Hello,

We treat maize against corn borer for about sixty farms. Our crews drop 20 mm pulp balls with Trichogramma eggs, 1.2 g each, about 100 to the hectare. Walking the rows is too slow, so we want a six-rotor field drone with a ball dispenser. We would take 40 a year.

One flight should treat 5 hectares: at least 500 balls, a rated payload of 0.7 kg and 15 minutes in the air. Balls must fall singly on command, as often as every 1.5 seconds. Two must never fall together, and a missed ball must be noticed. The pilot should see at a glance how many are left.

It runs on the packs we own: six-cell lithium polymer, 22.2 V, 10 Ah, 190 x 62 x 57 mm, 1.4 kg, with XT120 plugs. One person must be able to refill it, change the pack and stow it without tools.

In the van it stands on a shelf bay 1,400 mm long, 450 mm deep and 500 mm high, propellers on. Please keep it under 7 kg ready to fly, before balls. It lands on stubble, so leave at least 70 mm free beneath it.

We start at dawn, in dew, dust and the odd light shower, with wind up to 8 m/s. The pilot must be able to tell from the ground which way it is facing.

Our aim is about 6,000 dollars each to build, without packs and including any tooling within the first year.

Regards,
Head of field operations

## Design

**What a flight asks for**

Five hundred balls weigh 0.6 kg; the rated 0.7 kg is about 580. At 60% packing 580 balls need about 4 litres. The hopper will be the largest thing on the machine after the rotors, and it belongs on the centre line so that the balance hardly moves as it empties.

I set a budget of 6.2 kg ready to fly without balls, so 6.9 kg or 68 N at take-off. Each rotor then carries 11.3 N. For 8 m/s wind I want about twice the weight in thrust, so I design each arm for 25 N.

**1.25 metres of rotors on a 450 mm shelf**

Six rotors on one circle stand as far apart as the circle's radius. With 16 inch (406 mm) propellers and a radius of 425 mm, the tips clear each other by 19 mm. A 17 inch propeller would overlap its neighbour. A 15 inch one would need about 7% more power, and flight time is the tightest target.

Rigid arms would leave the machine about 800 mm across even its narrow way, with the propellers turned to suit. Arms folding downward fail too: the motor is 365 mm from its pivot and the arm's axis is 303 mm above the ground. So four arms swing 60 degrees in their own plane until they lie parallel with the other two. Those two stay fixed and carry the legs. With the propellers turned along the arms, the folded machine is 1,256 mm long, 384 mm deep over the skids and about 430 mm high.

Each folding arm turns on a 6 mm stainless pin between two plates 36 mm apart. In flight it lies in a fork 67 mm further out. With 25 N at the motor, the fork takes 25 x 365 / 67 = 136 N and the pivot 111 N. The 25 x 23 mm carbon tube sees 25 x 298 = 7,450 N mm at the fork, about 17 MPa.

A snap catch would be quickest, but its hold depends on wear, and losing an arm can mean losing the machine. Instead a knurled collar screws along an M30 x 1.5 bush glued to the tube. Its 30 mm spigot enters a socket in the fork that is wider than the 25.2 mm mouth, so the tube cannot leave. Seven turns free it, it stays on its thread, and an O-ring brakes it against working loose. Folded, the arm snaps into a nylon clip, where a snap is enough.

**Thrust, power and current**

The disc area is 0.777 m². With the hopper half empty the weight is 64 N, and the ideal hover power is 64.3^1.5 / √(2 x 1.225 x 0.777) = 374 W. With a propeller figure of merit of 0.65 and 80% for motor and controller I get about 720 W. Fifteen minutes take 180 of the pack's 222 Wh.

In loaded hover a motor needs an estimated 0.23 N m against 0.3 rated. At top speed a rotor should give 24.6 N and need about 0.5 against 0.55 peak, which is close and must be measured on the bench before release. The motors are bought 320 rpm/V outrunners that drive their propellers directly. Their controllers are limited to 18 A each, so the machine draws at most 6 x 18 + 2 = 110 A, under the 120 A of plug and fuse.

**One ball out of five hundred**

A queue in a tube would meter perfectly, but 500 balls make 10 m of tube. The balls have to lie loose and be singled out at the bottom. I use a flat wheel with eight 23 mm pockets under a round hopper. A ball in a pocket rests on the deck and stands only 0.5 mm proud of the wheel. A tunnel-shaped shield covers the outlet, with rubber fingers in both mouths that hold back loose balls and bend for one that is half caught. A cone with three stirring ribs sheds the balls outward.

Filled to the lid, the hopper holds 1.2 kg. If all of that bore on the wheel at a friction of 0.5, it would take 12 x 0.5 x 0.064 = 0.38 N m. A standard continuous servo stalls at 0.8 N m; through 13:26 bevel gears it gives 0.5 N m rated and 1.4 peak at the wheel. The bevels let the servo lie on its side beneath the deck. At 30 rpm a 45 degree step takes 0.25 s. A magnet gives the wheel's index, and a light barrier across the outlet counts what falls.

**Refilling between flights**

Thumb screws would mean holding up a full hopper with one hand while starting them with the other. So the hopper slides on two rails under the frame and clicks home, while a blind-mate plug connects it. Ramps on rails and runners lift a hopper that is offered up to 4 mm low. The latch spring presses with about 7 N at 32 mm from the pivot, so a thumb 80 mm out needs about 3 N at first, rising to about 4.5. The filler is 84 mm wide. In flight its cap lies about 6 mm under the plate, too close to come off.

The bowl is clear, and a pointer just outside it marks the rated fill. A small display on the hopper's collar shows the count.

**Legs**

Two carbon legs, splayed 12 degrees, stand on skids 440 mm apart. Their length puts the dispenser's underside 80 mm above the ground.

**What forty a year can pay for**

A 10,000 dollar injection mould would add 250 dollars to each of the first forty machines, for one piece. So the dispenser's base, collar, funnel, gears and wheel are sintered in PA12, which also allows the undercuts and thin ribs I want. The bowl must be clear, which sintered nylon is not, and the canopy is a large plain shell. Both are vacuum formed, in PETG and ASA, over simple raised tools, which asks for draft and generous radii.

For the frame plates, carbon laminate would save roughly 0.15 kg. The mass limit doesn't demand it and the price aim argues against it. I use laser-cut 6061, 2 mm below and 1.5 mm above, opened into bays between the struts that join forks, pivots and clamps. Clamps, forks and root sleeves are milled; posts, lock bushes and lock collars are turned. Tubes, motors, controllers, bearings and radios are bought.

**Wiring, assembly and service**

The supply pair, signal and lamp leads run inside each arm. On folding arms they enter on the inside of the bend, so folding only slackens them. The 5 V outlet has a different plug from the 12 V ones, so they can't be swapped. The satellite receiver stands on a shelf away from the battery leads. The lamps are green on three neighbouring arms and red on the other three.

The lower plate is built up first, with pivots, spacers and power board. The finished arms drop in, the upper plate closes the frame, and legs, tray and canopy follow. The dispenser is built separately; its floor goes on last, after the plugs inside are mated. For a pack change, four thumb screws and two plugs free the canopy, and a strap frees the pack.

**Check against the brief**

- Balls and payload: met, about 580 balls and 0.7 kg at the pointer.
- Five hectares a flight: to be tested. On a 10 m grid, 500 balls in 900 s need about 5.6 m/s over the ground, turns not counted.
- Flight time: to be tested. The estimate leaves 19% of the pack after 15 minutes. If the drive reaches only 78%, it leaves 17%. One motor on a bench should settle this first.
- Single balls every 1.5 s: the wheel is fast enough. That two never fall together is to be tested.
- Missed balls noticed: to be tested in dew, dust and low sun. In a 26 mm outlet a 20 mm ball can't pass beside the barrier's beam. I expect some pockets to come up empty, so the dose relies on it calling for another step.
- Balls left visible: met on the ground, by bowl and display. How well the level shows in flight is to be tested.
- Pack: met in size and plug, with a 190 x 62 mm tray and an XT120. That it can give the peak of 110 A, or 11 C, isn't shown; the buyer must tell us its rating.
- Refill, pack change and stowing without tools: met.
- Shelf: met, 1,256 x 384 x 430 mm.
- Mass: 6.2 kg by budget, to be weighed.
- Ground clearance: met, 80 mm.
- Wind: to be tested. I estimate about 23 N a rotor at full throttle on 22.2 V, in all twice the loaded weight.
- Dew, dust and showers: to be tested. The boards still need a coating, and the motors are open for cooling.
- Facing: to be tested. The lamp colours show it, and so do red caps on one end of the skids; how far off they can be told apart, a trial must show.
- Price: not costed. Sintered nylon, formed shells and aluminium plates serve it.

Weak spots I accept: a folding arm's motor should rise nearly 5 mm at 25 N, an estimate to be measured. The light tube clamps make 0.5 N m a firm limit for their screws. The canopy's four thumb screws are loose parts at every pack change.

design.py (build123d, millimetres) builds the pieces and their assembly, and ends with product, the parts list, where each made piece names the folder of its shop programs. Its other words: bodies: what moves as one, the first standing still; joins: how the copies of a body hold; joints: a tree, each at 0 in the pose drawn; stops: copies that meet at the end of a range; couples: gears, screws, belts and cables; followers: pushed along until they touch; springs: their two ends; cables: drawn only; order: each copy with the way it comes from, and how far; show: about six seconds of the product at work; limbs: a latch, tab or flap that bends as part of its piece; carries: the load of its use; yearly: how many are made in a year; spec: the ratings, loads, sizes and flows of such a product; drives: what moves each axis; tools: tool points with their payload; balances: it walks, flies, swims or balances. Part 1 of 4:

FILE: design.py
"""Six-rotor field drone with an underslung dispenser for Trichogramma balls."""

import random
from functools import cache
from math import acos, asin, atan, atan2, copysign, cos, degrees, dist, hypot, pi, radians, sin, sqrt, tan

from build123d import *


# ---------------------------------------------------------------- sizes
# Holes for screws
M3_CLEAR, M4_CLEAR = 3.4, 4.5
PILOT, SMALL_PILOT, SMALL_CLEAR = 2.3, 1.7, 2.5  # 2.9 and 2.2 mm tapping screws
TAP_DEPTH, LEAD_IN = 10, 0.4
GLUE_PLAY = 0.2  # on the diameter of a sintered socket

# Arms, numbered anticlockwise; 1, 3 and 5 turn anticlockwise
ARMS = (30, 90, 150, 210, 270, 330)
FIXED = (90, 270)
FOLD = 60  # until parallel with the fixed arms
FOLDS = {30: FOLD, 150: -FOLD, 210: FOLD, 330: -FOLD}
ARM_Z, MOTOR_R = 303, 425
TUBE_D, TUBE_WALL, TUBE_FROM, TUBE_TO = 25, 1, 82, 452
PIVOT_R, PIN_D, PIN_PLAY = 60, 6, 0.04
WASHER_D, WASHER_T, WAVE_GAP = 12, 1.6, 0.7
FORK_R = 127
KEY_PIN, KEY_HOLE, KEY_PIN_FROM = (3, 6), 3.1, 9  # spring pins that clock each tube at its root and in its pod

# Centre frame
GAP, LOWER_T, UPPER_T = 36, 2, 1.5
FLOOR_Z, CEILING_Z = ARM_Z - GAP / 2, ARM_Z + GAP / 2
BELLY_Z, DECK_Z = FLOOR_Z - LOWER_T, CEILING_Z + UPPER_T
PLATE_CORNERS, PLATE_CORNER_R = ((134, 46), (111, 83), (74, 83), (42, 114), (24, 166), (24, 184)), 5
SPACER_D, SPACER_AT = 8, (122, 29)
POST_D, POST_L, POST_TAP = 6, 28, 10.5
FRAME_WINDOWS = ((0, 0, 92, 36), (0, 123, 40, 42), (0, -123, 40, 42))  # x, y, length, width
# Bays between the struts that join forks, pivots and root clamps, by their corners in one quarter of the plate
END_BAY, BAY_R = ((58, 0), (106, 0), (106, 21), (84, 28), (58, 17)), 4
LOWER_BAYS = (END_BAY, ((0, 29), (23, 29), (23, 47), (33, 54), (23, 79), (7, 79), (6, 69), (0, 69)), ((58, 47), (80, 48), (100, 57), (93, 69), (70, 68), (66, 77), (46, 96), (46, 78)))
UPPER_BAYS = (END_BAY, ((0, 29), (38, 29), (32, 60), (24, 78), (0, 78)), ((60, 48), (80, 48), (100, 56), (96, 63), (52, 63)))
RADIO_BAR_W = 8
DOCK_WINDOW = (128, 0, 6, 16)
WINDOW_R = 2.5

# Split clamp for the arm tube
CLAMP_W, CLAMP_T, CLAMP_SPLIT, CLAMP_SCREW, CLAMP_CORNER = 38, 5.5, 0.6, 16, 0.5
CLAMP_NOTCH_X, CLAMP_NOTCH_W, CLAMP_NOTCH_DEPTH = 9.5, 7, 5
POD_CLAMPS = (MOTOR_R - 22, MOTOR_R + 22)
ROOT_CLAMP, LEG_CLAMPS = 90, (153, 177)

# Root sleeve, measured from its pivot
NOSE_W, NOSE_H, NOSE_BACK, NOSE_CORNER = 12, GAP - 2 * WASHER_T - WAVE_GAP, 6, 1
SLEEVE_D, SLEEVE_FROM, SLEEVE_TO = 29, 19, 52
LUG_OUT, LUG_H, LUG_BLEND, PINCH_Y, PINCH_X = 21, 14, 6.5, 16.5, (32, 45)
SLIT, SLIT_FROM = 2, 24
WIRE_WINDOW, WIRE_WINDOW_X, WIRE_WINDOW_R, WIRE_BORE = (12, 24), 12, 3.5, 20

# Arm fork, and the collar that is screwed into it along a bush on the tube
FORK_L, FORK_BACK, FORK_MOUTH, FORK_PLAY, FORK_LEAD = 18, 23, 13, 0.2, 3
FORK_SCREWS = ((-4.8, -19.5), (4.8, -19.5))
LOCK_D, LOCK_PLAY, LOCK_SOCKET, LOCK_SPIGOT, LOCK_SHOULDER = 30, 0.1, 8, 7.5, 5
THREAD_D, THREAD_PITCH, THREAD_RELIEF, LOCK_TURNS, LOCK_ENGAGED = 30, 1.5, (30.4, 2.5), 7, 6  # M30 x 1.5
BUSH_L, BUSH_BORE = 8, TUBE_D + 0.1
NUT_L = LOCK_TURNS * THREAD_PITCH + LOCK_ENGAGED
GRIP_D, LOCK_L, LOCK_BORE = 34, LOCK_SPIGOT + LOCK_SHOULDER + NUT_L, TUBE_D + 0.2
RING_CORD, GROOVE_D, GROOVE_W = 1.5, 27.4, 2  # O-ring 25 x 1.5, squeezed 20%
GROOVE_Z = LOCK_SPIGOT + LOCK_SHOULDER / 2

# Clip on each fold stop, which holds the folded arm with about 5 N at its pod
CLIP_REACH, CLIP_W, CLIP_WALL, CLIP_THROAT, CLIP_LEAD, CLIP_NECK = 67, 18, 3, 22.6, 30, 13
CLIP_POST, CLIP_PEG, CLIP_PEG_D, CLIP_PLAY = 20.5, 6.5, 3, 0.4

# Pod, with a 4114 outrunner: 4 x M3 on a 25 circle below, a 4 pilot and 2 x M3 12 apart above
POD_L, POD_W, POD_T, POD_CORNER, POD_BORE = 54, 42, 1.5, 4, 10
POD_WINDOWS = ((18, 0, 10, 18), (-18, 0, 10, 18), (0, 13.5, 9, 8), (0, -13.5, 9, 8))
MOTOR_Z = GAP / 2 + POD_T
MOTOR_D, MOTOR_H, MOTOR_FOOT_T, MOTOR_PCD, MOTOR_SHAFT = 46, 29, 4.5, 25, 4
STATOR_D, STATOR_H, STATOR_Z, STATOR_HUB, SLOTS, MAGNETS = 41, 14, 7.5, 13, 24, 22
MOTOR_BEARING, MOTOR_BEARINGS_Z = (4, 9, 4), (0.5, 18)  # 684
PROP_D, PROP_PITCH, HUB_D, HUB_H, PROP_SCREWS, PROP_TURN = 406, 140, 28, 11, 12, -42
BLADE = ((11, 14, 6), (30, 21, 4.5), (53, 31, 3.4), (80, 34, 2.8), (117, 30, 2.2), (160, 22, 1.7), (190, 15, 1.3), (PROP_D / 2, 7, 1))  # radius, chord, thickness
PROP_WASHER_T, PROP_SINK, PROP_SINK_D = 4, 2.5, 6
ESC, ESC_R, TIES_R = (80, 25, 13), 411, (412, 436)
LAMP, CAP_T, CAP_PLUG = (5, 11, 20), 2, 10

# Legs and skids
SKID_Y, SKID_D, SKID_L, LEG_ANGLE = 220, 16, 368, 12
SKID_CAP_D, SKID_CAP_L, SKID_CAP_END, SKID_CAP_BORE = 30, 32, 8, SKID_D - 0.4
SKID_Z = SKID_CAP_D / 2
LEG_FROM, LEG_L = 10, 258
MOUNT_Y, MOUNT_W, MOUNT_L, MOUNT_CORNER = sum(LEG_CLAMPS) / 2, 42, 33, 3
SEAT_T, LEG_COLLAR_T, LEG_COLLAR_OUT = 11, 8, 30
SEAT_BORE = 20
LEG_COLLAR_Z = BELLY_Z - SEAT_T - POST_L - LEG_COLLAR_T
LEG_LUG_W, LEG_PINCH_Y = 16, 25.5
LEG_KEY = (LEG_COLLAR_Z + LEG_COLLAR_T / 2 - SKID_Z) / cos(radians(LEG_ANGLE))  # the screw that clocks the leg, above the skid
TEE_D, TEE_H, TEE_SKID_D, TEE_L, TEE_BOLTS, TEE_GRIP = 31, 42, 22, 32, (16, 35), 29

# Antenna holders
ANTENNA_R, ANTENNA_OUT, ANTENNA_DROP = 282, 24, 113
HOLDER_W, HOLDER_RING, HOLDER_SCREW, ROD = 14, 33, 18, (15, 14)
HOLDER_PAD_T, HOLDER_PAD_W = 1.5, 21
ANTENNA_D, ANTENNA_L = 9, 68
COAX_D, COIL_FROM, COIL_PITCH, COIL_TURNS = 2, 198, 21, 3
COUPLING_AT, COUPLING_LEAN, COUPLING = (10, -240, 285), 35, (8, 14)  # SMA

# Battery, avionics and canopy
TRAY_Z, TRAY_T, PAD_T, TRAY_POST = DECK_Z + POST_L, 1.5, 2, (38, 60)
BATTERY, STRAP_W, STRAP_T = (62, 190, 57), 36, 1
BATTERY_Z = TRAY_Z + TRAY_T + PAD_T
SHELF_TO, SHELF_W, SHELF_POST, GPS_X = 130, 28, (124, 0), 96
TRAY_WINDOWS = ((0, -58, 32, 44), (0, 0, 32, 44), (0, 58, 32, 44))
FC_HOLES, FC_SIZE, DAMPER_H, DAMPER_STUD = 45, (54, 54, 14), 8, 8  # M3 on a 45 square
RADIO, RADIO_AT = (42, 24, 12), (-92, 15)
POWER_BOARD, BOARD_T, BOARD_CORNER, POWER_HOLE, BOARD_LIFT = (70, 130), 1.6, 4, (28, 42), 6
ESC_SOCKETS = {30: (35, 9, 0), 90: (0, 65, 90), 150: (-35, 9, 180), 210: (-35, -9, 180), 270: (0, -65, 270), 330: (35, -9, 0)}  # x, y, facing
LAMP_SOCKETS = {30: (29, 26), 90: (16, 59), 150: (-29, 26), 210: (-29, -26), 270: (-16, -59), 330: (29, -26)}
POWER_PADS = {"plus": (7, -36), "minus": (-7, -36), "avionics": (-12, 59), "dispenser": (29, 56), "accessory": (-29, -56)}
LEAD_D, LEAD_TIE, TIE_SPAN = 6, (-41, -85), 14
STRIP_FROM, STRIP_L, STRIP_DEPTH, STRIP_WALL = 2.5, 18, 4, 0.8
AUX_X, AUX_SCREW = -128, 11
RIM_Z, CANOPY_H, CANOPY_WALL, CANOPY_FULL = 327, 96, 0.9, 2.6
CANOPY = ((-8, 153, 104), (0, 152, 103.5), (22, 148, 102), (52, 140, 99), (75, 127, 94), (86, 114, 89), (93.5, 95, 81), (CANOPY_H, 74, 70))  # height, half length, half width
HATCH_W, HATCH_FROM, HATCH_H, HATCH_R = 68, 79, 21, 8.5
CANOPY_POST, CANOPY_POST_L = (54, 42), RIM_Z + CANOPY_H - CANOPY_WALL - DECK_Z
SWITCH_X, SWITCH_HOLE = -56, 7.2
CANOPY_PLUG_AT, CANOPY_PLUG = (-84, -46), (26, 18, 8)
STATUS_Y, STATUS_H, LED_HOLE = (-38, -47), 13, 5.1
PLUG_AT, PLUG_SLOPE, PLUG, MODULE = (-10, -123, 346), 20, (32, 12, 23), (78, 12, 20)
BALANCE_AT, BALANCE_PLUG, BALANCE_POLES, BALANCE_PITCH = (-72, -106, 360), (8, 4, 20), 7, 2.5  # JST XH
WHIP_AT, WHIP_L = (30, -175, 278), 76

# Dispenser; heights are above the underside of its base
HOPPER_Z, BALL_D, BALLS = 80, 20, 215
BASE_WALL, BASE_H = 2, 56
BASE = ((93, 0), (93, 11), (90, 22), (88.5, 22.5), (88.5, 31.5), (94, 33), (94, 35), (93, 35.5), (97, BASE_H))
RIB_ANGLE, RIB_W, RIB_R, BOSS_R, BOSS_D = 30, 5, 92.5, 86, 7
FLOOR_D, FLOOR_T, FLOOR_H = 181, 1, 2.5
DECK_H, DECK_T, TOWER_H, TOWER_R = 29, 2.5, 43, 26
OUTLET_ANGLE, OUTLET_D, BEAM_H = 60, 26, 16
GROMMET_ANGLE, GROMMET_D, GROMMET_LIP, INLET_H = 105, 12, 15, 14.5  # the hole passes a JST PH plug of 4 poles
RIBBON_WIRES, RIBBON_PITCH, RIBBON_T = 8, 1.27, 1.2
RIBBON_SLOT_W, RIBBON_SLOT_H = 20, (11.5, 17.5)  # passes a JST PH plug of 8 poles
GLAND_BACK, GLAND_SCREW_H, GLAND_PLAY = 85, 7.5, 0.2
BOWL_WALL, BOWL_DRAFT, BOWL_SEAT, BOWL_TOP, BOWL_R, BOWL_MOUTH = 1.25, 3, 46, 189, 139.5, 81.5
FLANGE_EXTRA = 0.1  # the formed flange stays this much thicker than the wall
BOWL_BOLTS, BOWL_BOLT_H, BOWL_LUG, INSERT = (30, 150, 270), 182, 10, (4, 5)
COLLAR_R, COLLAR_FROM, COLLAR_TO, COLLAR_WALL, COLLAR_RIB = 143, 160, 193, 1.2, 7
COLLAR_RIB_W, LATCH_RIB_W, LATCH_RIB = 1.6, 4, 15
FILL_ANGLE, FILL_H, POINTER_T = 60, 142, 2.8  # the pointer's tip marks the rated load, 580 balls
FILLER_D, NECK_H, FILLER_CAP_T, FILLER_BARB, FILLER_TAB = 84, 2.8, 1.2, 0.6, (56, 18)
RAIL_L, RAIL_Y, RAIL_W, RAIL_H, LIP_W, LIP_T, RAIL_SCREWS = 170, 74.5, 9, 8, 5, 2.5, (-76, 0, 76)
RUNNER_L, RUNNER_WEB, SLIDE_PLAY, SLIDE_OUT = 236, 3.5, 0.5, 290
RAMP_L, LIP_RAMP, HEAD_RAMP = 12, 1.5, 2.5  # they lift a hopper that is offered up to 4 low
NOSE_RAMP = (6, 1)  # it leads a runner past the bays of the lower plate
LATCH_TIP, LATCH_W = -160, 12
LATCH_TAIL, LATCH_PIVOT, LATCH_HEEL, LATCH_LIFT, LATCH_TOP, LATCH_PIN, LATCH_PLAY = -60, -80, -140, 5, 9, (3, 20), 0.3
LATCH_PRESS = degrees(asin(LATCH_LIFT / (LATCH_PIVOT - LATCH_HEEL)))
SPRING_X, SPRING_D, SPRING_WIRE, SPRING_COILS, SPRING_FREE, SPRING_L = -112, 8, 0.8, 6, 18, 13.5  # 3 N at the tab, rising to 4.5, so the nylon lever hardly bends
CATCH_X, CATCH_SLOT, CATCH_PLAY, CATCH_DEPTH = -128, (12, 20), 1, LOWER_T
DOCK_X, DOCK, DOCK_SCREW, DOCK_GAP, DOCK_TONGUE = 104, (16, 18, 8), 13, 2, (9, 12, 3)  # the rails stop the hopper before the two halves butt
DOCK_PLUG_X, DOCK_SOCKET_X = DOCK_X - (DOCK[0] + DOCK_GAP) / 2, DOCK_X + (DOCK[0] + DOCK_GAP) / 2
DOCK_LEAD_D, DOCK_LEAD_Y, DOCK_LEAD_H, CLEATS = 4, 56, 2.3, (20, -110)
BOX_AT, BOX_TILT, BOX, BOX_WALL = (-175.5, 183.5), 45, (30, 48, 14), 2
DISPLAY, DISPLAY_Y, KEYS = (18, 30), 2, ((-5, -16), (5, -16))
BOX_SCREW_Y, BOX_SCREW_H, BOX_PAD, BOX_BRIDGE = 12, 181, 3, 7
COVER_SCREWS = ((-10.5, 18.7), (-10.5, -18.7))
HOOD_PANEL = (14, 8, 0.5)
RIBBON_CLIP_H, TAPE = 92, 0.1

# Metering drive
WHEEL_D, WHEEL_T, WHEEL_GAP, WHEEL_BORE, WHEEL_WEB = 160, 18, 1.5, 40, 3
WHEEL_SKIN, WHEEL_WALL, WHEEL_RIM, WHEEL_RIB = 1.5, 1.2, 6, 10
WHEEL_H = DECK_H + DECK_T + WHEEL_GAP
WHEEL_TOP = WHEEL_H + WHEEL_T
POCKETS, POCKET_D, POCKET_R, POCKET_CHAMFER = 8, 23, 64, 1
WHEEL_SCREW_R, MAGNET_R, HALL_R, MAGNET, MAGNET_SEAT, MAGNET_SCREW_L = 25, 72, 75, (12, 3), (12.3, 3.3), 12
CONE_R, CONE_TOP, CONE_TIP, CONE_WALL, CONE_HOLE, STIR_H = 50, 93, 8, 1.2, 10, 4
FUNNEL_R, SHIELD_R, SHIELD_ANGLE, SHIELD_BEAM, SHIELD_WALL = 77.5, (50.5, 83), 24, 7, 2
FUNNEL_CORE, FUNNEL_CORE_ANGLE = ((83, 0), (87, 0), (89, 3), (89, 8.2), (83, 6.8)), 25  # hollows between its screws, from its seat up
SHIELD_H = (54, 73, 79, 90)  # foot, roof, and the top at the inner and the outer wall
WIPER, WIPER_X, WIPER_EDGE, WIPER_SCREW_H, WIPER_SCREWS, WIPER_SLITS = (23, 27.5, 2), 65, DECK_H + DECK_T + 22, 77, (-6, 6), (-4, 4)
BEARING, BEARING_SPAN, SPACER_TUBE_D = (8, 16, 5), 16, 10.5  # 688
HOUSING_D, HOUSING_H, HOUSING_LIP, FLANGE_D, FLANGE_T, FLANGE_PCD, END_PLAY, SEAT_TIGHT = 22, 23, 14.2, 38, 3, 30, 0.3, 0.01
BEARING_TOP = TOWER_H + BEARING_SPAN + BEARING[2]
SHAFT_D, SHAFT_FROM, SHAFT_TO, SHAFT_END_D, SHAFT_SQUARE, SQUARE_PLAY = 8, 23.5, 82.5, 7.8, 5.6, 0.3
HUB_SPACER_L, PILOT_L, PILOT_PLAY, BROACH_PLAY = 3, 10, 0.03, 0.1
HUB_SEAT, HUB_TOP = BEARING_TOP + HUB_SPACER_L, SHAFT_TO + 0.5
HUB_FLANGE, HUB_SPIGOT, HUB_BELL, HUB_BOSS_D, HUB_WALL = (58, 3), (WHEEL_BORE - 0.5, 2), 25, 14, 2
HUB_WASHER = (9, 3.2, 0.8)  # DIN 9021
BEVEL_MODULE, PRESSURE_ANGLE, PINION_TEETH, WHEEL_TEETH, FACE_W, BACKLASH = 1.75, 25, 13, 26, 8, 0.3
AXIS_H, BEVEL_BACK, PINION_BACK, SERVO_TIP = 18, 15.5, 28, 30
HORN_D, HORN_HUB, HORN_PCD = 20, (9, 3.5), 14
SERVO, SERVO_X, SERVO_Y, EAR_X, EAR_T, SERVO_HOLES, SERVO_SHAFT = (37, 40, 20), 35, -10, 42.5, 2.5, (48, 10), 5.9  # standard servo
BRACKET_T, BRACKET_FOOT, BRACKET_FOOT_T, BRACKET_H = 9, 33, 5, 23
DRIVE_BOARD = ((-30, -31), (-30, 31), (-68, 31), (-80, 15), (-80, -15), (-68, -31))
DRIVE_HOLES, DRIVE_BOARD_H = ((-35, -26), (-35, 26), (-66, -24), (-66, 24)), 22.5
DRIVE_SOCKETS = {"supply": (-50, 26), "servo": (-50, -26), "barrier": (-35, 11), "ribbon": (-68, 0)}

ON_FLOOR = (Align.CENTER, Align.CENTER, Align.MIN)
HANGING = (Align.CENTER, Align.CENTER, Align.MAX)
FLIP = Rot(180, 0, 0)


# ---------------------------------------------------------------- places
def polar(radius, angle):
    return radius * cos(radians(angle)), radius * sin(radians(angle))


def corners(x, y):
    return [(x, y), (-x, y), (-x, -y), (x, -y)]


def ring(radius, count, start=0):
    return [polar(radius, start + 360 * i / count) for i in range(count)]


def xy(place):
    return place.position.X, place.position.Y


def on_arm(angle, radius=0, side=0, height=0):
    return Rot(0, 0, angle) * Pos(radius, side, ARM_Z + height)


def on_fold(angle, radius):
    """The frame on a folding arm whose y points the way the arm folds."""
    return on_arm(angle, radius) * Rot(0 if FOLDS[angle] > 0 else 180, 0, 0)


def on_leg(angle, length=0):
    """The frame on a leg's axis, so far above the skid, with x along the skid."""
    return Rot(0, 0, angle - 90) * Pos(0, SKID_Y, SKID_Z) * Rot(LEG_ANGLE, 0, 0) * Pos(0, 0, length)


def on_mount(angle, z):
    return Rot(0, 0, angle - 90) * Pos(0, MOUNT_Y, z)


def leg_in_mount(z):
    """The top of the leg, seen from a piece of its mount that stands at z."""
    return on_mount(90, z).inverse() * on_leg(90, LEG_FROM + LEG_L)


def on_bowl(angle):
    """The frame on the outside of the bowl at a bolt, z pointing out."""
    radius = BOWL_R - (BOWL_TOP - BOWL_BOLT_H) * tan(radians(BOWL_DRAFT))
    return Rot(0, 0, angle) * Pos(radius, 0, BOWL_BOLT_H) * Rot(0, 90 + BOWL_DRAFT, 0)


HOPPER = Pos(0, 0, HOPPER_Z)
ON_BOX = Pos(BOX_AT[0], 0, BOX_AT[1]) * Rot(0, -BOX_TILT, 0)
ON_OUTLET = Rot(0, 0, OUTLET_ANGLE) * Pos(POCKET_R, 0, 0)
ON_PLUG = Pos(PLUG_AT) * Rot(0, -PLUG_SLOPE, 0)
ON_BALANCE = Pos(BALANCE_AT) * Rot(0, -PLUG_SLOPE, 0)
BEAM_ENDS = [ON_OUTLET * Pos(0, 0, BEAM_H) * Rot(90 * s, 0, 0) * Pos(0, 0, -OUTLET_D / 2 - 6) for s in (1, -1)]
WIPERS = [Rot(0, 0, OUTLET_ANGLE + s * SHIELD_ANGLE) * Pos(WIPER_X, 0, WIPER_SCREW_H) * Rot(90, 90 + 90 * s, 0) for s in (-1, 1)]
ON_COUPLING = Pos(COUPLING_AT) * Rot(0, 180 + COUPLING_LEAN, 0)
ON_GLAND_SCREW = Pos(-BASE[0][0], 0, GLAND_SCREW_H) * Rot(0, -90, 0)
ON_STRIP = Rot(0, 0, 180) * Plane((*PLATE_CORNERS[2], CEILING_Z), x_dir=Vector(PLATE_CORNERS[3]) - Vector(PLATE_CORNERS[2])).location * Pos(STRIP_FROM, 0)
PIVOTS = [polar(PIVOT_R, a) for a in FOLDS]
CLIPS = [Pos(x, y + copysign(CLIP_REACH, y), ARM_Z) * Rot(0, 0, 0 if x > 0 else 180) for x, y in PIVOTS]
STOPS, PEG_HOLES = ([xy(place * Pos(-CLIP_POST, y)) for place in CLIPS] for y in (0, CLIP_PEG))
FORK_HOLES = [xy(on_fold(a, FORK_R) * Pos(at)) for a in FOLDS for at in FORK_SCREWS]
ROOT_HOLES = corners(CLAMP_SCREW, ROOT_CLAMP)
MOUNT_HOLES = corners(CLAMP_SCREW, (LEG_CLAMPS[1] - LEG_CLAMPS[0]) / 2)
LEG_KEY_AT = (MOUNT_W / 2, SKID_Y - LEG_KEY * sin(radians(LEG_ANGLE)) - MOUNT_Y, LEG_COLLAR_T / 2)
POD_HOLES = corners((POD_CLAMPS[1] - POD_CLAMPS[0]) / 2, CLAMP_SCREW)
MOTOR_HOLES = ring(MOTOR_PCD / 2, 4, 45)
PROP_HOLES = [(0, -PROP_SCREWS / 2), (0, PROP_SCREWS / 2)]
RAIL_HOLES = [(x, s * RAIL_Y) for s in (1, -1) for x in RAIL_SCREWS]
DOCK_HOLES = [(DOCK_SOCKET_X, s * DOCK_SCREW) for s in (1, -1)]
DOCK_PLUG_HOLES = [(DOCK_PLUG_X, s * DOCK_SCREW) for s in (1, -1)]
AUX_HOLES = [(AUX_X, s * AUX_SCREW) for s in (1, -1)]
TRAY_POSTS = [*corners(*TRAY_POST), SHELF_POST]
TIE_HOLES = [(LEAD_TIE[0], LEAD_TIE[1] + s * TIE_SPAN / 2) for s in (1, -1)]
DAMPERS = corners(FC_HOLES / 2, FC_HOLES / 2)
STANDING = [*PIVOTS, *corners(*SPACER_AT), *STOPS]
FRAME_HOLES = [*STANDING, *FORK_HOLES, *ROOT_HOLES, *(at for y in LEG_CLAMPS for at in corners(CLAMP_SCREW, y))]
LOWER_HOLES = [*FRAME_HOLES, *RAIL_HOLES, *DOCK_HOLES, *PEG_HOLES, *corners(*POWER_HOLE)]
UPPER_HOLES = [*FRAME_HOLES, *AUX_HOLES, *DAMPERS, *TRAY_POSTS, *corners(*CANOPY_POST), *TIE_HOLES]
CATCH_WINDOW = (CATCH_X + CATCH_SLOT[0] / 2 - CATCH_PLAY, 0, *CATCH_SLOT)
BOX_SCREWS = [(s * BOX_SCREW_Y, BOX_SCREW_H) for s in (1, -1)]
BOSSES = ring(BOSS_R, 6, RIB_ANGLE)
FLANGE_HOLES = ring(FLANGE_PCD / 2, 3)
WHEEL_HOLES = ring(WHEEL_SCREW_R, 4, 45)
MAGNET_AT = polar(MAGNET_R, 180 / POCKETS)
HORN_HOLES = ring(HORN_PCD / 2, 4, 45)
SERVO_SCREWS = [(SERVO_Y + y, AXIS_H + z) for y, z in corners(SERVO_HOLES[0] / 2, SERVO_HOLES[1] / 2)]
BRACKET_FEET = [(EAR_X + EAR_T + BRACKET_T / 2, SERVO_Y + s * BRACKET_FOOT) for s in (1, -1)]


# ---------------------------------------------------------------- features
def bosses(points, diameter, start, end, plane=Plane.XY, mode=Mode.ADD):
    """Round bosses between two levels of a plane."""
    circles = [plane.offset(start) * Pos(*at) * Face(Wire.make_circle(diameter / 2)) for at in points]
    extrude(Compound(circles), end - start, dir=plane.z_dir, mode=mode)


def holes(points, diameter, start, end, plane=Plane.XY):
    bosses(points, diameter, start, end, plane, Mode.SUBTRACT)


CENTRE = [(0, 0)]


def block(x, y, z, mode=Mode.ADD):
    """A box between two values on each axis."""
    add(Solid.make_box(*(abs(b - a) for a, b in (x, y, z)), Plane((min(x), min(y), min(z)))), mode=mode)


def turned(profile, mode=Mode.ADD):
    """A body of revolution about z from its (radius, height) corners."""
    section = Face(Wire.make_polygon([(r, 0, h) for r, h in profile]))
    revolve(section, Axis.Z, mode=mode)


def sector(profile, middle, half, mode=Mode.ADD):
    """The same, so many degrees to each side of an angle."""
    section = Rot(0, 0, middle - half) * Face(Wire.make_polygon([(r, 0, h) for r, h in profile]))
    revolve(section, Axis.Z, 2 * half, mode=mode)


def prism(outline, plane, start, end, mode=Mode.ADD):
    section = plane.offset(start) * Face(Wire.make_polygon(outline))
    extrude(section, end - start, dir=plane.z_dir, mode=mode)


def rounded_outline(points, radius):
    with BuildSketch(mode=Mode.PRIVATE) as outline:
        Polygon(*points, align=None)
        fillet(outline.vertices(), radius)
    return outline.sketch


def windows(rows):
    with BuildSketch(mode=Mode.PRIVATE) as openings:
        for x, y, length, width in rows:
            with Locations((x, y)):
                RectangleRounded(length, width, min(max(WINDOW_R, min(length, width) / 4), 8))
    return openings.sketch


def square_hole(start, end, play=SQUARE_PLAY):
    """The seat for a square end of the shaft."""
    half = (SHAFT_SQUARE + play) / 2
    block((-half, half), (-half, half), (start, end), Mode.SUBTRACT)


def spline(diameter):
    """The 25 teeth of a standard servo."""
    return [polar(diameter / 2 - 0.25 * (i % 2), 360 * i / 50) for i in range(50)]


def plate(outline, thickness, screw_holes, openings=()):
    with BuildPart() as piece:
        extrude(outline, thickness, dir=(0, 0, 1))
        holes(screw_holes, M3_CLEAR, 0, thickness)
        if openings:
            extrude(windows(openings), thickness, mode=Mode.SUBTRACT)
    return piece.part


def case(size, corner):
    with BuildPart() as piece:
        Box(*size, align=ON_FLOOR)
        fillet(piece.edges(), corner)
    return piece.part


def tube(outside, bore, length):
    with BuildPart() as piece:
        Cylinder(outside / 2, length, align=ON_FLOOR)
        holes(CENTRE, bore, 0, length)
    return piece.part


# ---------------------------------------------------------------- standard parts
def cap_screw(length):
    """ISO 4762, M3."""
    with BuildPart() as screw:
        turned([(0, -length), (1.5, -length), (1.5, 0), (2.75, 0), (2.75, 2.7), (2.5, 3), (0, 3)])
        with BuildSketch(Plane.XY.offset(3)):
            RegularPolygon(1.25, 6, major_radius=False)
        extrude(amount=-1.5, mode=Mode.SUBTRACT)
    return screw.part


def button_screw(length):
    """ISO 7380, M3."""
    with BuildPart() as screw:
        turned([(0, -length), (1.5, -length), (1.5, 0), (2.85, 0), (2.85, 0.25), (2.4, 0.9), (1.3, 1.65), (0, 1.65)])
        with BuildSketch(Plane.XY.offset(1.65)):
            RegularPolygon(1, 6, major_radius=False)
        extrude(amount=-1.1, mode=Mode.SUBTRACT)
    return screw.part


def tapping_screw(d, length):
    head, high = {2.9: (5.5, 2.4), 2.2: (4.2, 1.8)}[d]
    with BuildPart() as screw:
        turned([(0, -length), (0.1 * d, -length), (d / 2, 0.8 * d - length), (d / 2, 0), (head / 2, 0), (head / 2, 0.6 * high), (head / 3, high), (0, high)])
        with BuildSketch(Plane.XY.offset(high)):
            Rectangle(d, 0.6)
            Rectangle(0.6, d)
        extrude(amount=-high / 2, mode=Mode.SUBTRACT)
    return screw.part


def lock_nut():
    """ISO 10511, M3."""
    with BuildPart() as nut:
        with BuildSketch():
            RegularPolygon(2.75, 6, major_radius=False)
        extrude(amount=2.4)
        bosses(CENTRE, 5.1, 2.4, 4)
        holes(CENTRE, 3, 0, 4)
    return nut.part


def make_insert():
    """Heat-set, M3; it hangs from its top face."""
    with BuildPart() as insert:
        Cylinder(INSERT[0] / 2, INSERT[1], align=HANGING)
        holes(CENTRE, 3, -INSERT[1], 0)
    return insert.part


def pin(diameter, length, bore=0):
    """A dowel, ISO 2338, or with a bore a spring pin, ISO 8752, as driven in."""
    with BuildPart() as piece:
        Cylinder(diameter / 2, length, align=ON_FLOOR)
        chamfer(piece.edges().filter_by(GeomType.CIRCLE), 0.3)
        if bore:
            holes(CENTRE, bore, 0, length)
    return piece.part


def make_thumb_screw():
    """DIN 653, M3 x 8."""
    with BuildPart() as screw:
        turned([(0, -8), (1.5, -8), (1.5, 0), (6, 0), (6, 2.2), (5.7, 2.5), (0, 2.5)])
        holes(ring(6.2, 24), 0.9, 0, 2.5)
    return screw.part


def make_led(d):
    high = {3: 5.2, 5: 8.6}[d]
    with BuildPart() as led:
        Cylinder(d / 2, high, align=ON_FLOOR)
        fillet(led.edges().sort_by(Axis.Z)[-1], d / 2 - 0.15)
        bosses(CENTRE, d + 0.8, 0, 1)
        Box(3, 0.5, 4, align=HANGING)
    return led.part


def make_arming_switch():
    with BuildPart() as switch:
        turned([(0, -11), (5, -11), (5, 0), (3.5, 0), (3.5, 4.5), (2, 4.5), (2, 8), (0, 8)])
        block((-3, 3), (-0.3, 0.3), (-16, -11))
    return switch.part


def make_switch_nut():
    with BuildPart() as nut:
        with BuildSketch():
            RegularPolygon(5, 6, major_radius=False)
        extrude(amount=2)
        holes(CENTRE, 7, 0, 2)
    return nut.part


# ---------------------------------------------------------------- centre frame
def frame_outline():
    right = [(x, -y) for x, y in reversed(PLATE_CORNERS)] + list(PLATE_CORNERS)
    return rounded_outline(right + [(-x, -y) for x, y in right], PLATE_CORNER_R)


def bays(quarters):
    with BuildSketch(mode=Mode.PRIVATE) as openings:
        for quarter in quarters:
            Polygon(*quarter, align=None)
        mirror(about=Plane.XZ)
        mirror(about=Plane.YZ)
        fillet(openings.vertices(), BAY_R)
    return openings.sketch


def make_lower_plate():
    with BuildPart() as piece:
        add(plate(frame_outline(), LOWER_T, LOWER_HOLES, (DOCK_WINDOW, CATCH_WINDOW, *FRAME_WINDOWS)))
        extrude(bays(LOWER_BAYS), LOWER_T, dir=(0, 0, 1), mode=Mode.SUBTRACT)
    return piece.part


def make_upper_plate():
    """A bar across one end bay carries the radios."""
    radio_end, bay_side = RADIO_AT[0] + RADIO[0] / 2, max(y for x, y in END_BAY)
    with BuildPart() as piece:
        add(plate(frame_outline(), UPPER_T, UPPER_HOLES, FRAME_WINDOWS))
        extrude(bays(UPPER_BAYS), UPPER_T, dir=(0, 0, 1), mode=Mode.SUBTRACT)
        block((radio_end - RADIO_BAR_W, radio_end), (-bay_side, bay_side), (0, UPPER_T))
        roots = piece.edges().filter_by(Axis.Z).filter_by_position(Axis.X, radio_end - RADIO_BAR_W - 0.1, radio_end + 0.1).filter_by_position(Axis.Y, -bay_side, bay_side)
        fillet(roots, WINDOW_R)
    return piece.part


def pillar(diameter, length, tap=TAP_DEPTH):
    """A round pillar, tapped M3 at both ends."""
    with BuildPart() as piece:
        Cylinder(diameter / 2, length, align=ON_FLOOR)
        chamfer(piece.edges().filter_by(GeomType.CIRCLE), 0.4)
        for start, way in ((0, 1), (length, -1)):
            depths = [(0, 0), (1.5, 0), (1.5, tap), (1.25, tap), (1.25, tap + 2), (0, tap + 2.75)]
            turned([(r, start + way * depth) for r, depth in depths], Mode.SUBTRACT)
    return piece.part


def make_spacer():
    return pillar(SPACER_D, GAP)


def make_pivot_pin():
    return pillar(PIN_D - PIN_PLAY, GAP)


def make_post():
    return pillar(POST_D, POST_L, POST_TAP)


def make_canopy_post():
    return pillar(POST_D, CANOPY_POST_L)


def clamp_outline():
    with BuildSketch(mode=Mode.PRIVATE) as outline:
        with Locations((0, CLAMP_SPLIT / 2)):
            Rectangle(CLAMP_W, (GAP - CLAMP_SPLIT) / 2, align=(Align.CENTER, Align.MIN))
        with Locations((-CLAMP_NOTCH_X, GAP / 2), (CLAMP_NOTCH_X, GAP / 2)):
            SlotOverall(2 * CLAMP_NOTCH_DEPTH, CLAMP_NOTCH_W, rotation=90, mode=Mode.SUBTRACT)
        fillet([v for v in outline.vertices() if v.Y < CLAMP_SPLIT or v.Y > GAP / 2 - CLAMP_CORNER], CLAMP_CORNER)
        Circle(TUBE_D / 2, mode=Mode.SUBTRACT)
    return outline.sketch


def make_tube_clamp():
    """One half; the tube runs along z. Its screws are tightened to 0.5 N m."""
    with BuildPart() as clamp:
        extrude(clamp_outline(), CLAMP_T / 2, both=True)
        holes([(-CLAMP_SCREW, 0), (CLAMP_SCREW, 0)], M3_CLEAR, -GAP, 0, Plane.XZ)
        holes(CENTRE, KEY_PIN[0], -GAP, 0, Plane.XZ)
    return clamp.part


def make_arm_tube():
    """Its two holes lie in one line, so that the pins in them stand the motor upright."""
    with BuildPart() as arm:
        add(tube(TUBE_D, TUBE_D - 2 * TUBE_WALL, TUBE_TO - TUBE_FROM))
        holes([(0, r - TUBE_FROM) for r in (ROOT_CLAMP, POD_CLAMPS[0])], KEY_HOLE, -TUBE_D, 0, Plane.YZ)
    return arm.part


def sleeve_outline():
    with BuildSketch(mode=Mode.PRIVATE) as outline:
        Circle(SLEEVE_D / 2)
        Rectangle(LUG_OUT, LUG_H, align=(Align.MAX, Align.CENTER))
        fillet(outline.vertices().group_by(Axis.X)[0], 1)
        fillet([v for v in outline.vertices() if -SLEEVE_D / 2 < v.X < 0], LUG_BLEND)
    return outline.sketch


def nose_outline():
    with BuildSketch(mode=Mode.PRIVATE) as outline:
        with Locations((0, -WAVE_GAP / 2)):
            RectangleRounded(NOSE_W, NOSE_H, NOSE_CORNER)
    return outline.sketch


def make_root_sleeve():
    """It turns about z; the tube enters along x, and two screws draw the slit shut."""
    with BuildPart() as sleeve:
        extrude(Plane.YZ.offset(-NOSE_BACK) * nose_outline(), NOSE_BACK + SLEEVE_FROM)
        extrude(Plane.YZ.offset(SLEEVE_FROM) * sleeve_outline(), SLEEVE_TO - SLEEVE_FROM)
        holes(CENTRE, TUBE_D, TUBE_FROM - PIVOT_R, SLEEVE_TO, Plane.YZ)
        holes(CENTRE, WIRE_BORE, WIRE_WINDOW_X, SLEEVE_TO, Plane.YZ)
        holes(CENTRE, PIN_D, -GAP, GAP)
        mouths = [e for e in sleeve.edges().filter_by(GeomType.CIRCLE) if (e.radius == PIN_D / 2 and e.arc_center.Z > 0) or (e.radius == TUBE_D / 2 and e.arc_center.X > SLEEVE_TO - 1)]
        chamfer([e for e in mouths if e.is_closed], LEAD_IN)
        with BuildSketch(Plane.XZ):
            with Locations((WIRE_WINDOW_X, 0)):
                RectangleRounded(*WIRE_WINDOW, WIRE_WINDOW_R)
        extrude(amount=NOSE_W, both=True, mode=Mode.SUBTRACT)
        with BuildSketch(Plane.XZ):
            SlotCenterPoint((SLEEVE_TO, 0), (SLIT_FROM + SLIT / 2, 0), SLIT)
        extrude(amount=LUG_OUT, mode=Mode.SUBTRACT)
        pinch = [(x, -PINCH_Y) for x in PINCH_X]
        holes(pinch, M3_CLEAR, 0, GAP)
        holes(pinch, 6, LUG_H / 2, GAP)
        holes(pinch, 3, -GAP, 0)
        holes([(ROOT_CLAMP - PIVOT_R, 0)], KEY_PIN[0], 0, GAP)
    return sleeve.part


def fork_outline():
    jaw = (TUBE_D + FORK_PLAY) / 2
    mouth = [(0, TUBE_D / 2), (FORK_MOUTH - FORK_LEAD, jaw), (FORK_MOUTH, jaw + 1)]
    with BuildSketch(mode=Mode.PRIVATE) as outline:
        with Locations(((FORK_MOUTH - FORK_BACK) / 2, 0)):
            RectangleRounded(FORK_BACK + FORK_MOUTH, GAP, 1)
        Circle(TUBE_D / 2, mode=Mode.SUBTRACT)
        Polygon(*[(y, -z) for y, z in mouth], *reversed(mouth), align=None, mode=Mode.SUBTRACT)
    return outline.sketch


def make_arm_fork():
    """Its jaws take the thrust. The tube leaves along y, but not while the lock collar is screwed into the socket, which is wider than the mouth."""
    face, socket = FORK_L / 2, LOCK_D / 2
    with BuildPart() as fork:
        extrude(Plane.YZ * fork_outline(), face, both=True)
        holes(CENTRE, LOCK_D, face - LOCK_SOCKET, face, Plane.YZ)
        with Locations(Plane.YZ.offset(face)):
            Cone(socket, socket + LEAD_IN, LEAD_IN, align=HANGING, mode=Mode.SUBTRACT)
        holes(FORK_SCREWS, M3_CLEAR, -GAP, GAP)
    return fork.part


def lock_profile():
    spigot, grip = (LOCK_D - LOCK_PLAY) / 2, GRIP_D / 2
    return [(spigot - 0.6, 0), (spigot, 1), (spigot, LOCK_SPIGOT), (grip - 0.3, LOCK_SPIGOT), (grip, LOCK_SPIGOT + 0.3), (grip, LOCK_L - 0.6), (grip - 0.6, LOCK_L)]


def make_lock_collar():
    """A nut with a spigot: its shoulder is screwed tight on the fork, and an O-ring in the bore brakes it against working loose; the knurled grip is drawn plain"""
    bore, floor = LOCK_BORE / 2, LOCK_L - NUT_L
    with BuildPart() as collar:
        turned([*lock_profile(), (bore, LOCK_L), (bore, LEAD_IN), (bore + LEAD_IN, 0)])
        holes(CENTRE, GROOVE_D, GROOVE_Z - GROOVE_W / 2, GROOVE_Z + GROOVE_W / 2)
        holes(CENTRE, THREAD_D, floor, LOCK_L)
        holes(CENTRE, THREAD_RELIEF[0], floor, floor + THREAD_RELIEF[1])
    return collar.part

def make_lock_bush():
    """Glued on the tube. The collar never leaves its thread, and stops against its end when the spigot is clear of the fork."""
    with BuildPart() as bush:
        add(tube(THREAD_D, BUSH_BORE, BUSH_L))
        chamfer(bush.edges().filter_by(GeomType.CIRCLE).group_by(Axis.Z)[0].sort_by(SortBy.RADIUS)[-1], 1)
    return bush.part


def make_lock_ring():
    with BuildPart() as o_ring:
        Torus((TUBE_D + RING_CORD) / 2, RING_CORD / 2)
    return o_ring.part


def make_fold_clip():
    """The folded tube lies along y and snaps in from +x; a peg in the lower plate keeps the clip from turning on its post."""
    jaw, throat = TUBE_D / 2, CLIP_THROAT / 2
    lip = (sqrt(jaw**2 - throat**2), throat)
    mouth = [(0, 0), lip, (lip[0] + jaw, throat + jaw * tan(radians(CLIP_LEAD)))]
    post, peg, foot = [(-CLIP_POST, 0)], [(-CLIP_POST, CLIP_PEG)], -GAP / 2
    with BuildPart() as clip:
        bosses(CENTRE, TUBE_D + 2 * CLIP_WALL, -CLIP_W / 2, CLIP_W / 2, Plane.XZ)
        block((-CLIP_POST, 0), (-CLIP_W / 2, CLIP_W / 2), (-CLIP_NECK / 2, CLIP_NECK / 2))
        holes(CENTRE, TUBE_D, -CLIP_W, CLIP_W, Plane.XZ)
        prism(mouth + [(x, -z) for x, z in mouth[:0:-1]], Plane.XZ, -CLIP_W, CLIP_W, Mode.SUBTRACT)
        bosses(post, SPACER_D + CLIP_PLAY + 3, foot, GAP / 2 - CLIP_PLAY)
        bosses(peg, CLIP_PEG_D + 1.5, foot, 0)
        bosses(peg, CLIP_PEG_D, foot - LOWER_T, foot)
        holes(post, SPACER_D + CLIP_PLAY, foot, GAP / 2)
    return clip.part


def make_lead_tie():
    """Drawn round both battery leads, through two holes in the upper plate; the plate's top is z = 0."""
    with BuildPart() as tie:
        with BuildSketch(Plane.YZ):
            with Locations((0, -UPPER_T)):
                inside = Rectangle(TIE_SPAN - 1, UPPER_T + LEAD_D + 0.2, align=(Align.CENTER, Align.MIN))
            offset(amount=1)
            add(inside, mode=Mode.SUBTRACT)
        extrude(amount=1.25, both=True)
        block((-2.2, 2.2), (TIE_SPAN / 2 - 0.5, TIE_SPAN / 2 + 3), (2.5, LEAD_D + 1.5))
    return tie.part


def make_edge_strip():
    """Rubber channel on the upper plate's edge, where the battery leads lie on it; the edge runs along x."""
    with BuildPart() as strip:
        block((0, STRIP_L), (-STRIP_WALL, STRIP_DEPTH), (-STRIP_WALL, UPPER_T + STRIP_WALL))
        block((0, STRIP_L), (0, STRIP_DEPTH), (0, UPPER_T), Mode.SUBTRACT)
    return strip.part


def make_power_board():
    with BuildPart() as board:
        with BuildSketch():
            RectangleRounded(*POWER_BOARD, BOARD_CORNER)
        extrude(amount=BOARD_T)
        holes(corners(*POWER_HOLE), 3.2, 0, BOARD_T)
        holes([POWER_PADS["plus"], POWER_PADS["minus"]], 4.4, 0, BOARD_T)  # for the 8 AWG leads
    return board.part


def make_accessory_socket():
    """XT60 panel socket; it hangs from its top face."""
    with BuildPart() as socket:
        block((-16, 6), (-8, 8), (-16, 0))
        fillet(socket.edges().filter_by(Axis.X).group_by(Axis.Z)[0], 3)
        block((-4, 4), (-AUX_SCREW - 4, AUX_SCREW + 4), (-7, 0))
        holes([(0, -AUX_SCREW), (0, AUX_SCREW)], 3, -7, 0)
        holes([(-3.6, -9), (3.6, -9)], 4.4, -16, -8, Plane.YZ)
    return socket.part


# ---------------------------------------------------------------- pods
def pod_outline():
    return rounded_outline(corners(POD_L / 2, POD_W / 2), POD_CORNER)


def make_pod_plate():
    """The same plate carries the motor above the tube and the speed controller below it."""
    with BuildPart() as piece:
        add(plate(pod_outline(), POD_T, POD_HOLES + MOTOR_HOLES, POD_WINDOWS))
        holes(CENTRE, POD_BORE, 0, POD_T)
    return piece.part


def make_motor_base():
    bore, (low, high) = MOTOR_BEARING[1] / 2, MOTOR_BEARINGS_Z
    top = high + MOTOR_BEARING[2]
    with BuildPart() as base:
        turned([(bore, 0), (MOTOR_D / 2 - 1, 0), (MOTOR_D / 2 - 0.5, 0.5), (MOTOR_D / 2 - 0.5, MOTOR_FOOT_T), (STATOR_HUB / 2 + 1, MOTOR_FOOT_T), (STATOR_HUB / 2 + 1, STATOR_Z),
                (STATOR_HUB / 2, STATOR_Z), (STATOR_HUB / 2, top), (bore, top), (bore, high), (bore - 0.7, high), (bore - 0.7, low + MOTOR_BEARING[2]), (bore, low + MOTOR_BEARING[2])])
        holes(MOTOR_HOLES, 3, 0, MOTOR_FOOT_T)
        holes(ring(15.5, 4), 9, 0, MOTOR_FOOT_T)
    return base.part


def make_motor_stator():
    with BuildPart() as stator:
        with BuildSketch(Plane.XY.offset(STATOR_Z)):
            Circle(STATOR_D / 2)
            with PolarLocations(STATOR_D / 2 - 3.5, SLOTS):
                Rectangle(8, 0.8, mode=Mode.SUBTRACT)
            Circle(STATOR_HUB / 2, mode=Mode.SUBTRACT)
        extrude(amount=STATOR_H)
        with PolarLocations(STATOR_D / 2 - 4.5, SLOTS, 180 / SLOTS):
            with Locations((0, 0, STATOR_Z + STATOR_H / 2)):
                Box(6, 2.4, STATOR_H + 3)  # windings
    return stator.part


def make_motor_bell():
    outside, skirt, top = MOTOR_D / 2, STATOR_Z - 1.5, STATOR_Z + STATOR_H + 2
    with BuildPart() as bell:
        turned([(0, -1.5), (3.5, -1.5), (3.5, 0.2), (2.8, 0.2), (2.8, MOTOR_BEARINGS_Z[0]), (MOTOR_SHAFT / 2, MOTOR_BEARINGS_Z[0]), (MOTOR_SHAFT / 2, 22), (2.8, 22), (2.8, 22.5), (10, 22.5), (12, top + 2.5), (outside - 5, top + 2),
                (outside - 1, top - 1), (outside - 1, skirt), (outside, skirt), (outside, 14), (outside - 0.3, 14.5), (outside - 0.3, 19.5), (outside, 20), (outside, top), (outside - 5, MOTOR_H - 1), (HUB_D / 2, MOTOR_H),
                (MOTOR_SHAFT / 2, MOTOR_H), (MOTOR_SHAFT / 2, MOTOR_H + 6), (0, MOTOR_H + 6)])
        with PolarLocations(STATOR_D / 2 + 0.25, MAGNETS):
            with Locations((0, 0, STATOR_Z)):
                Box(1.4, 4.6, STATOR_H, align=(Align.MIN, Align.CENTER, Align.MIN))  # magnets
        holes(ring(16.8, 8, 22.5), 4.5, top, MOTOR_H)
        holes(PROP_HOLES, 3, 22, MOTOR_H)
    return bell.part


@cache
def make_propeller_ccw():
    with BuildPart() as blade:
        for radius, chord, thick in BLADE:
            twist = min(degrees(atan(PROP_PITCH / (2 * pi * radius))), radius * 0.7 + 2)
            with BuildSketch(Plane.YZ.offset(radius) * Pos(0, HUB_H / 2 + 1) * Rot(0, 0, twist)):
                with BuildLine():
                    Spline((0.45 * chord, 0), (0.3 * chord, 0.55 * thick), (0, 0.65 * thick), (-0.55 * chord, 0.15))
                    Line((-0.55 * chord, 0.15), (-0.55 * chord, -0.15))
                    Spline((-0.55 * chord, -0.15), (0, -0.33 * thick), (0.3 * chord, -0.35 * thick), (0.45 * chord, 0))
                make_face()
        loft()
    with BuildPart() as propeller:
        Cylinder(HUB_D / 2, HUB_H, align=ON_FLOOR)
        with PolarLocations(0, 2):
            add(blade.part)
        holes(CENTRE, MOTOR_SHAFT + 0.05, 0, HUB_H)
        holes(PROP_HOLES, 3.2, 0, HUB_H)
    return propeller.part


def make_propeller_cw():
    with BuildPart() as propeller:
        add(mirror(make_propeller_ccw(), Plane.XZ, mode=Mode.PRIVATE))
    return propeller.part


def make_propeller_washer():
    with BuildPart() as washer:
        Cylinder(HUB_D / 2, PROP_WASHER_T, align=ON_FLOOR)
        chamfer(washer.edges().sort_by(Axis.Z)[-1], 0.5)
        holes(PROP_HOLES, M3_CLEAR, 0, PROP_WASHER_T)
        holes(PROP_HOLES, PROP_SINK_D, PROP_WASHER_T - PROP_SINK, PROP_WASHER_T)
    return washer.part


def make_cable_tie():
    """Drawn round the lower pod plate and the speed controller; it runs about x."""
    half = [(POD_W / 2, POD_T), (POD_W / 2, 0), (ESC[1] / 2, -ESC[2])]
    with BuildPart() as tie:
        with BuildSketch(Plane.YZ):
            inside = Polygon(*[(-y, z) for y, z in half], *reversed(half), align=None)
            offset(amount=1)
            add(inside, mode=Mode.SUBTRACT)
        extrude(amount=1.8, both=True)
        block((-2.8, 2.8), (POD_W / 2 + 0.5, POD_W / 2 + 4.5), (-2, 3))
    return tie.part


def make_lamp_cap():
    """It plugs the tube, carries the lamp and lets the leads out below it."""
    with BuildPart() as cap:
        bore = TUBE_D / 2 - TUBE_WALL - 0.2
        turned([(0, -CAP_PLUG), (bore - 0.6, -CAP_PLUG), (bore, 1 - CAP_PLUG), (bore, 0), (TUBE_D / 2, 0), (TUBE_D / 2, CAP_T), (0, CAP_T)])
        block((-7, 7), (0, GAP / 2 - 0.5), (0, CAP_T))
        holes(CENTRE, 2 * bore - 3.2, -CAP_PLUG, 0)
        with BuildSketch():
            with Locations((0, -2.5)):
                RectangleRounded(12, 12, 3)
        extrude(amount=CAP_T, mode=Mode.SUBTRACT)
    return cap.part


# ---------------------------------------------------------------- landing gear
def seat_outline():
    return rounded_outline(corners(MOUNT_W / 2, MOUNT_L / 2), MOUNT_CORNER)


def make_leg_seat():
    """The leg bears on the floor of its slanted socket."""
    with BuildPart() as seat:
        extrude(seat_outline(), SEAT_T)
        holes(MOUNT_HOLES, M3_CLEAR, 0, SEAT_T)
        holes(CENTRE, SEAT_BORE, 0, SEAT_T)
        holes(CENTRE, TUBE_D + 0.1, -2 * SEAT_T, 0, Plane(leg_in_mount(BELLY_Z - SEAT_T)))
    return seat.part


def leg_collar_outline():
    side = [(MOUNT_W / 2, -MOUNT_L / 2), (MOUNT_W / 2, MOUNT_L / 2), (LEG_LUG_W / 2, MOUNT_L / 2 + 5), (LEG_LUG_W / 2, LEG_COLLAR_OUT)]
    with BuildSketch(mode=Mode.PRIVATE) as outline:
        Polygon(*side, *[(-x, y) for x, y in reversed(side)], align=None)
        fillet([v for v in outline.vertices() if v.Y < LEG_COLLAR_OUT], MOUNT_CORNER)
    return outline.sketch


def make_leg_collar():
    with BuildPart() as collar:
        extrude(leg_collar_outline(), LEG_COLLAR_T)
        holes(MOUNT_HOLES, M3_CLEAR, 0, LEG_COLLAR_T)
        holes(CENTRE, TUBE_D, -LEG_L, 0, Plane(leg_in_mount(LEG_COLLAR_Z)))
        block((-SLIT / 2, SLIT / 2), (MOUNT_L / 4, LEG_COLLAR_OUT), (0, LEG_COLLAR_T), Mode.SUBTRACT)
        pinch = [(LEG_PINCH_Y, LEG_COLLAR_T / 2)]
        holes(pinch, M3_CLEAR, 0, LEG_LUG_W, Plane.YZ)
        holes(pinch, 3, -LEG_LUG_W, 0, Plane.YZ)
        holes([LEG_KEY_AT[1:]], 3, 0, LEG_KEY_AT[0], Plane.YZ)
    return collar.part


def make_leg_tube():
    """Drilled for the tee's two bolts and, square to them, for the screw that clocks it in its collar."""
    with BuildPart() as leg:
        add(tube(TUBE_D, TUBE_D - 2 * TUBE_WALL, LEG_L))
        holes([(0, z - LEG_FROM) for z in TEE_BOLTS], KEY_HOLE, -TUBE_D, TUBE_D, Plane.XZ)
        holes([(0, LEG_KEY - LEG_FROM)], KEY_HOLE, 0, TUBE_D, Plane.YZ)
    return leg.part


def make_skid_tee():
    """Both tubes are glued into closed sockets, and two bolts pass through the leg; their nuts lie in pockets on the inner side."""
    socket, bolts = (TUBE_D + GLUE_PLAY) / 2, [(0, z) for z in TEE_BOLTS]
    with BuildPart() as tee:
        turned([(0, 0), (TEE_SKID_D / 2 - 1, 0), (TEE_D / 2, 9), (TEE_D / 2, TEE_H - 0.6), (TEE_D / 2 - 0.6, TEE_H), (0, TEE_H)])
        bosses(CENTRE, TEE_SKID_D, -TEE_L / 2, TEE_L / 2, Plane.YZ)
        bosses(bolts, 9.5, 0, TEE_GRIP / 2 + 2.4, Plane.XZ)
        holes(CENTRE, SKID_D + GLUE_PLAY, -TEE_L, TEE_L, Plane.YZ)
        turned([(0, LEG_FROM), (socket, LEG_FROM), (socket, TEE_H - 0.6), (socket + 0.6, TEE_H), (0, TEE_H)], Mode.SUBTRACT)
        holes(bolts, M3_CLEAR, -TEE_D, TEE_D, Plane.XZ)
        holes(bolts, 6.5, -TEE_D, -TEE_GRIP / 2, Plane.XZ)
        with BuildSketch(Plane.XZ.offset(TEE_GRIP / 2)):
            with Locations(bolts):
                RegularPolygon(2.95, 6, major_radius=False)
        extrude(amount=TEE_D, mode=Mode.SUBTRACT)
    return tee.part


def make_skid_cap():
    """Its mouth is at z = 0, and it is stretched over the skid."""
    outside = SKID_CAP_D / 2
    with BuildPart() as cap:
        Cylinder(outside, SKID_CAP_L, align=ON_FLOOR)
        fillet(cap.edges().sort_by(Axis.Z)[-1], 4)
        fillet(cap.edges().sort_by(Axis.Z)[0], 2)
        holes(CENTRE, SKID_CAP_BORE, 0, SKID_CAP_L - SKID_CAP_END)
        with Locations((0, 0, 9), (0, 0, 19)):
            Torus(outside + 0.8, 1.4, mode=Mode.SUBTRACT)
    return cap.part


def holder_half(ear):
    """Half a ring with two ears, above the tube, which runs along y."""
    with BuildPart(mode=Mode.PRIVATE) as half:
        bosses(CENTRE, HOLDER_RING, -HOLDER_W / 2, HOLDER_W / 2, Plane.XZ)
        with BuildSketch():
            RectangleRounded(2 * HOLDER_SCREW + 8, HOLDER_W, 3)
        extrude(amount=ear)
        split(bisect_by=Plane.XY.offset(0.5))
    return half.part


def make_holder_pad():
    """Foam, as squeezed between the tube and a half of the holder; it lies above the tube, which runs along y."""
    with BuildPart() as pad:
        bosses(CENTRE, TUBE_D + 2 * HOLDER_PAD_T, -HOLDER_W / 2, HOLDER_W / 2, Plane.XZ)
        block((-HOLDER_PAD_W / 2, HOLDER_PAD_W / 2), (-HOLDER_W, HOLDER_W), (0, TUBE_D), Mode.INTERSECT)
        holes(CENTRE, TUBE_D, -HOLDER_W, HOLDER_W, Plane.XZ)
    return pad.part


def make_antenna_coupling():
    """A mated SMA plug and socket along z."""
    flats, length = COUPLING
    with BuildPart() as coupling:
        Cylinder(2.2, length)
        bosses(CENTRE, 6.3, -length / 4, 0)
        with BuildSketch():
            RegularPolygon(flats / 2, 6, major_radius=False)
        extrude(amount=length / 3)
        holes(CENTRE, COAX_D, -length, length)
    return coupling.part


def make_antenna_cap():
    screws, pad = [(-HOLDER_SCREW, 0), (HOLDER_SCREW, 0)], make_holder_pad()
    with BuildPart() as cap:
        add(holder_half(4.5))
        holes(CENTRE, TUBE_D, -HOLDER_W, HOLDER_W, Plane.XZ)
        add(pad, mode=Mode.SUBTRACT)
        holes(screws, M3_CLEAR, 0, TUBE_D)
        holes(screws, 6.4, 4.5, TUBE_D)
    return cap.part


def make_antenna_holder():
    near, far, pad = ANTENNA_OUT - ROD[0] / 2, ANTENNA_OUT + ROD[0] / 2, make_holder_pad()
    with BuildPart() as holder:
        with BuildSketch(Plane.XZ) as side:
            Polygon((-12, -6), (-12, -17), (2, -20), (near, -42), (near, -ANTENNA_DROP), (far, -ANTENNA_DROP), (far, -38), (HOLDER_SCREW, -12), (HOLDER_SCREW, -6), align=None)
            fillet([v for v in side.vertices() if -50 < v.Y < -18], 14)
        extrude(amount=ROD[1] / 2 - 0.5, both=True)
        add(FLIP * holder_half(11))
        holes(CENTRE, TUBE_D, -HOLDER_W, HOLDER_W, Plane.XZ)
        add(FLIP * pad, mode=Mode.SUBTRACT)
        holes([(-HOLDER_SCREW, 0), (HOLDER_SCREW, 0)], PILOT, -11, 0)
        holes([(ANTENNA_OUT, 0)], ANTENNA_D + 0.3, -ANTENNA_DROP, ANTENNA_L - ANTENNA_DROP)
        holes([(ANTENNA_OUT, 0)], 4, -ANTENNA_DROP, -13)
    return holder.part


# ---------------------------------------------------------------- battery and canopy
def tray_outline():
    side, end, (x, y) = BATTERY[0] / 2, BATTERY[1] / 2, TRAY_POST
    edge = [(side, -end), (side, -y - 12), (x + 6, -y - 6), (x + 6, -y + 6), (side, -y + 12)]
    back = [(px, -py) for px, py in reversed(edge)]
    shelf = [(side, -SHELF_W / 2), (SHELF_TO, -SHELF_W / 2), (SHELF_TO, SHELF_W / 2), (side, SHELF_W / 2)]
    return rounded_outline(edge + shelf + back + [(-px, -py) for px, py in edge + back], 4)


def make_battery_tray():
    return plate(tray_outline(), TRAY_T, TRAY_POSTS, TRAY_WINDOWS)


def pad_outline():
    return rounded_outline(corners(BATTERY[0] / 2 - 2, BATTERY[1] / 2 - 5), 5)


def make_battery_pad():
    with BuildPart() as pad:
        extrude(pad_outline(), PAD_T)
        extrude(windows(TRAY_WINDOWS), PAD_T, mode=Mode.SUBTRACT)
    return pad.part


def make_battery_strap():
    high = TRAY_T + PAD_T + BATTERY[2]
    with BuildPart() as strap:
        with BuildSketch(Plane.YZ):
            inside = Rectangle(BATTERY[1], high, align=(Align.CENTER, Align.MIN))
            offset(amount=STRAP_T)
            add(inside, mode=Mode.SUBTRACT)
        extrude(amount=STRAP_W / 2, both=True)
    return strap.part


def make_damper():
    """Rubber mount, with an M3 stud below and an M3 socket above."""
    with BuildPart() as damper:
        turned([(0, -DAMPER_STUD), (1.5, -DAMPER_STUD), (1.5, 0), (4, 0), (4, 1.5), (3.2, DAMPER_H / 2), (4, DAMPER_H - 1.5), (4, DAMPER_H), (1.5, DAMPER_H), (1.5, DAMPER_H - 5), (0, DAMPER_H - 5)])
    return damper.part


def make_flight_controller():
    with BuildPart() as controller:
        add(case(FC_SIZE, 2))
        for x, y in DAMPERS:
            block((x - copysign(5, x), 2 * x), (y - copysign(5, y), 2 * y), (2, FC_SIZE[2]), Mode.SUBTRACT)
        bosses(DAMPERS, 8, 0, 2)
        holes(DAMPERS, 3.2, 0, 2)
    return controller.part


def make_gps():
    with BuildPart() as gps:
        Cylinder(22, 14, align=ON_FLOOR)
        fillet(gps.edges().sort_by(Axis.Z)[-1], 5)
    return gps.part
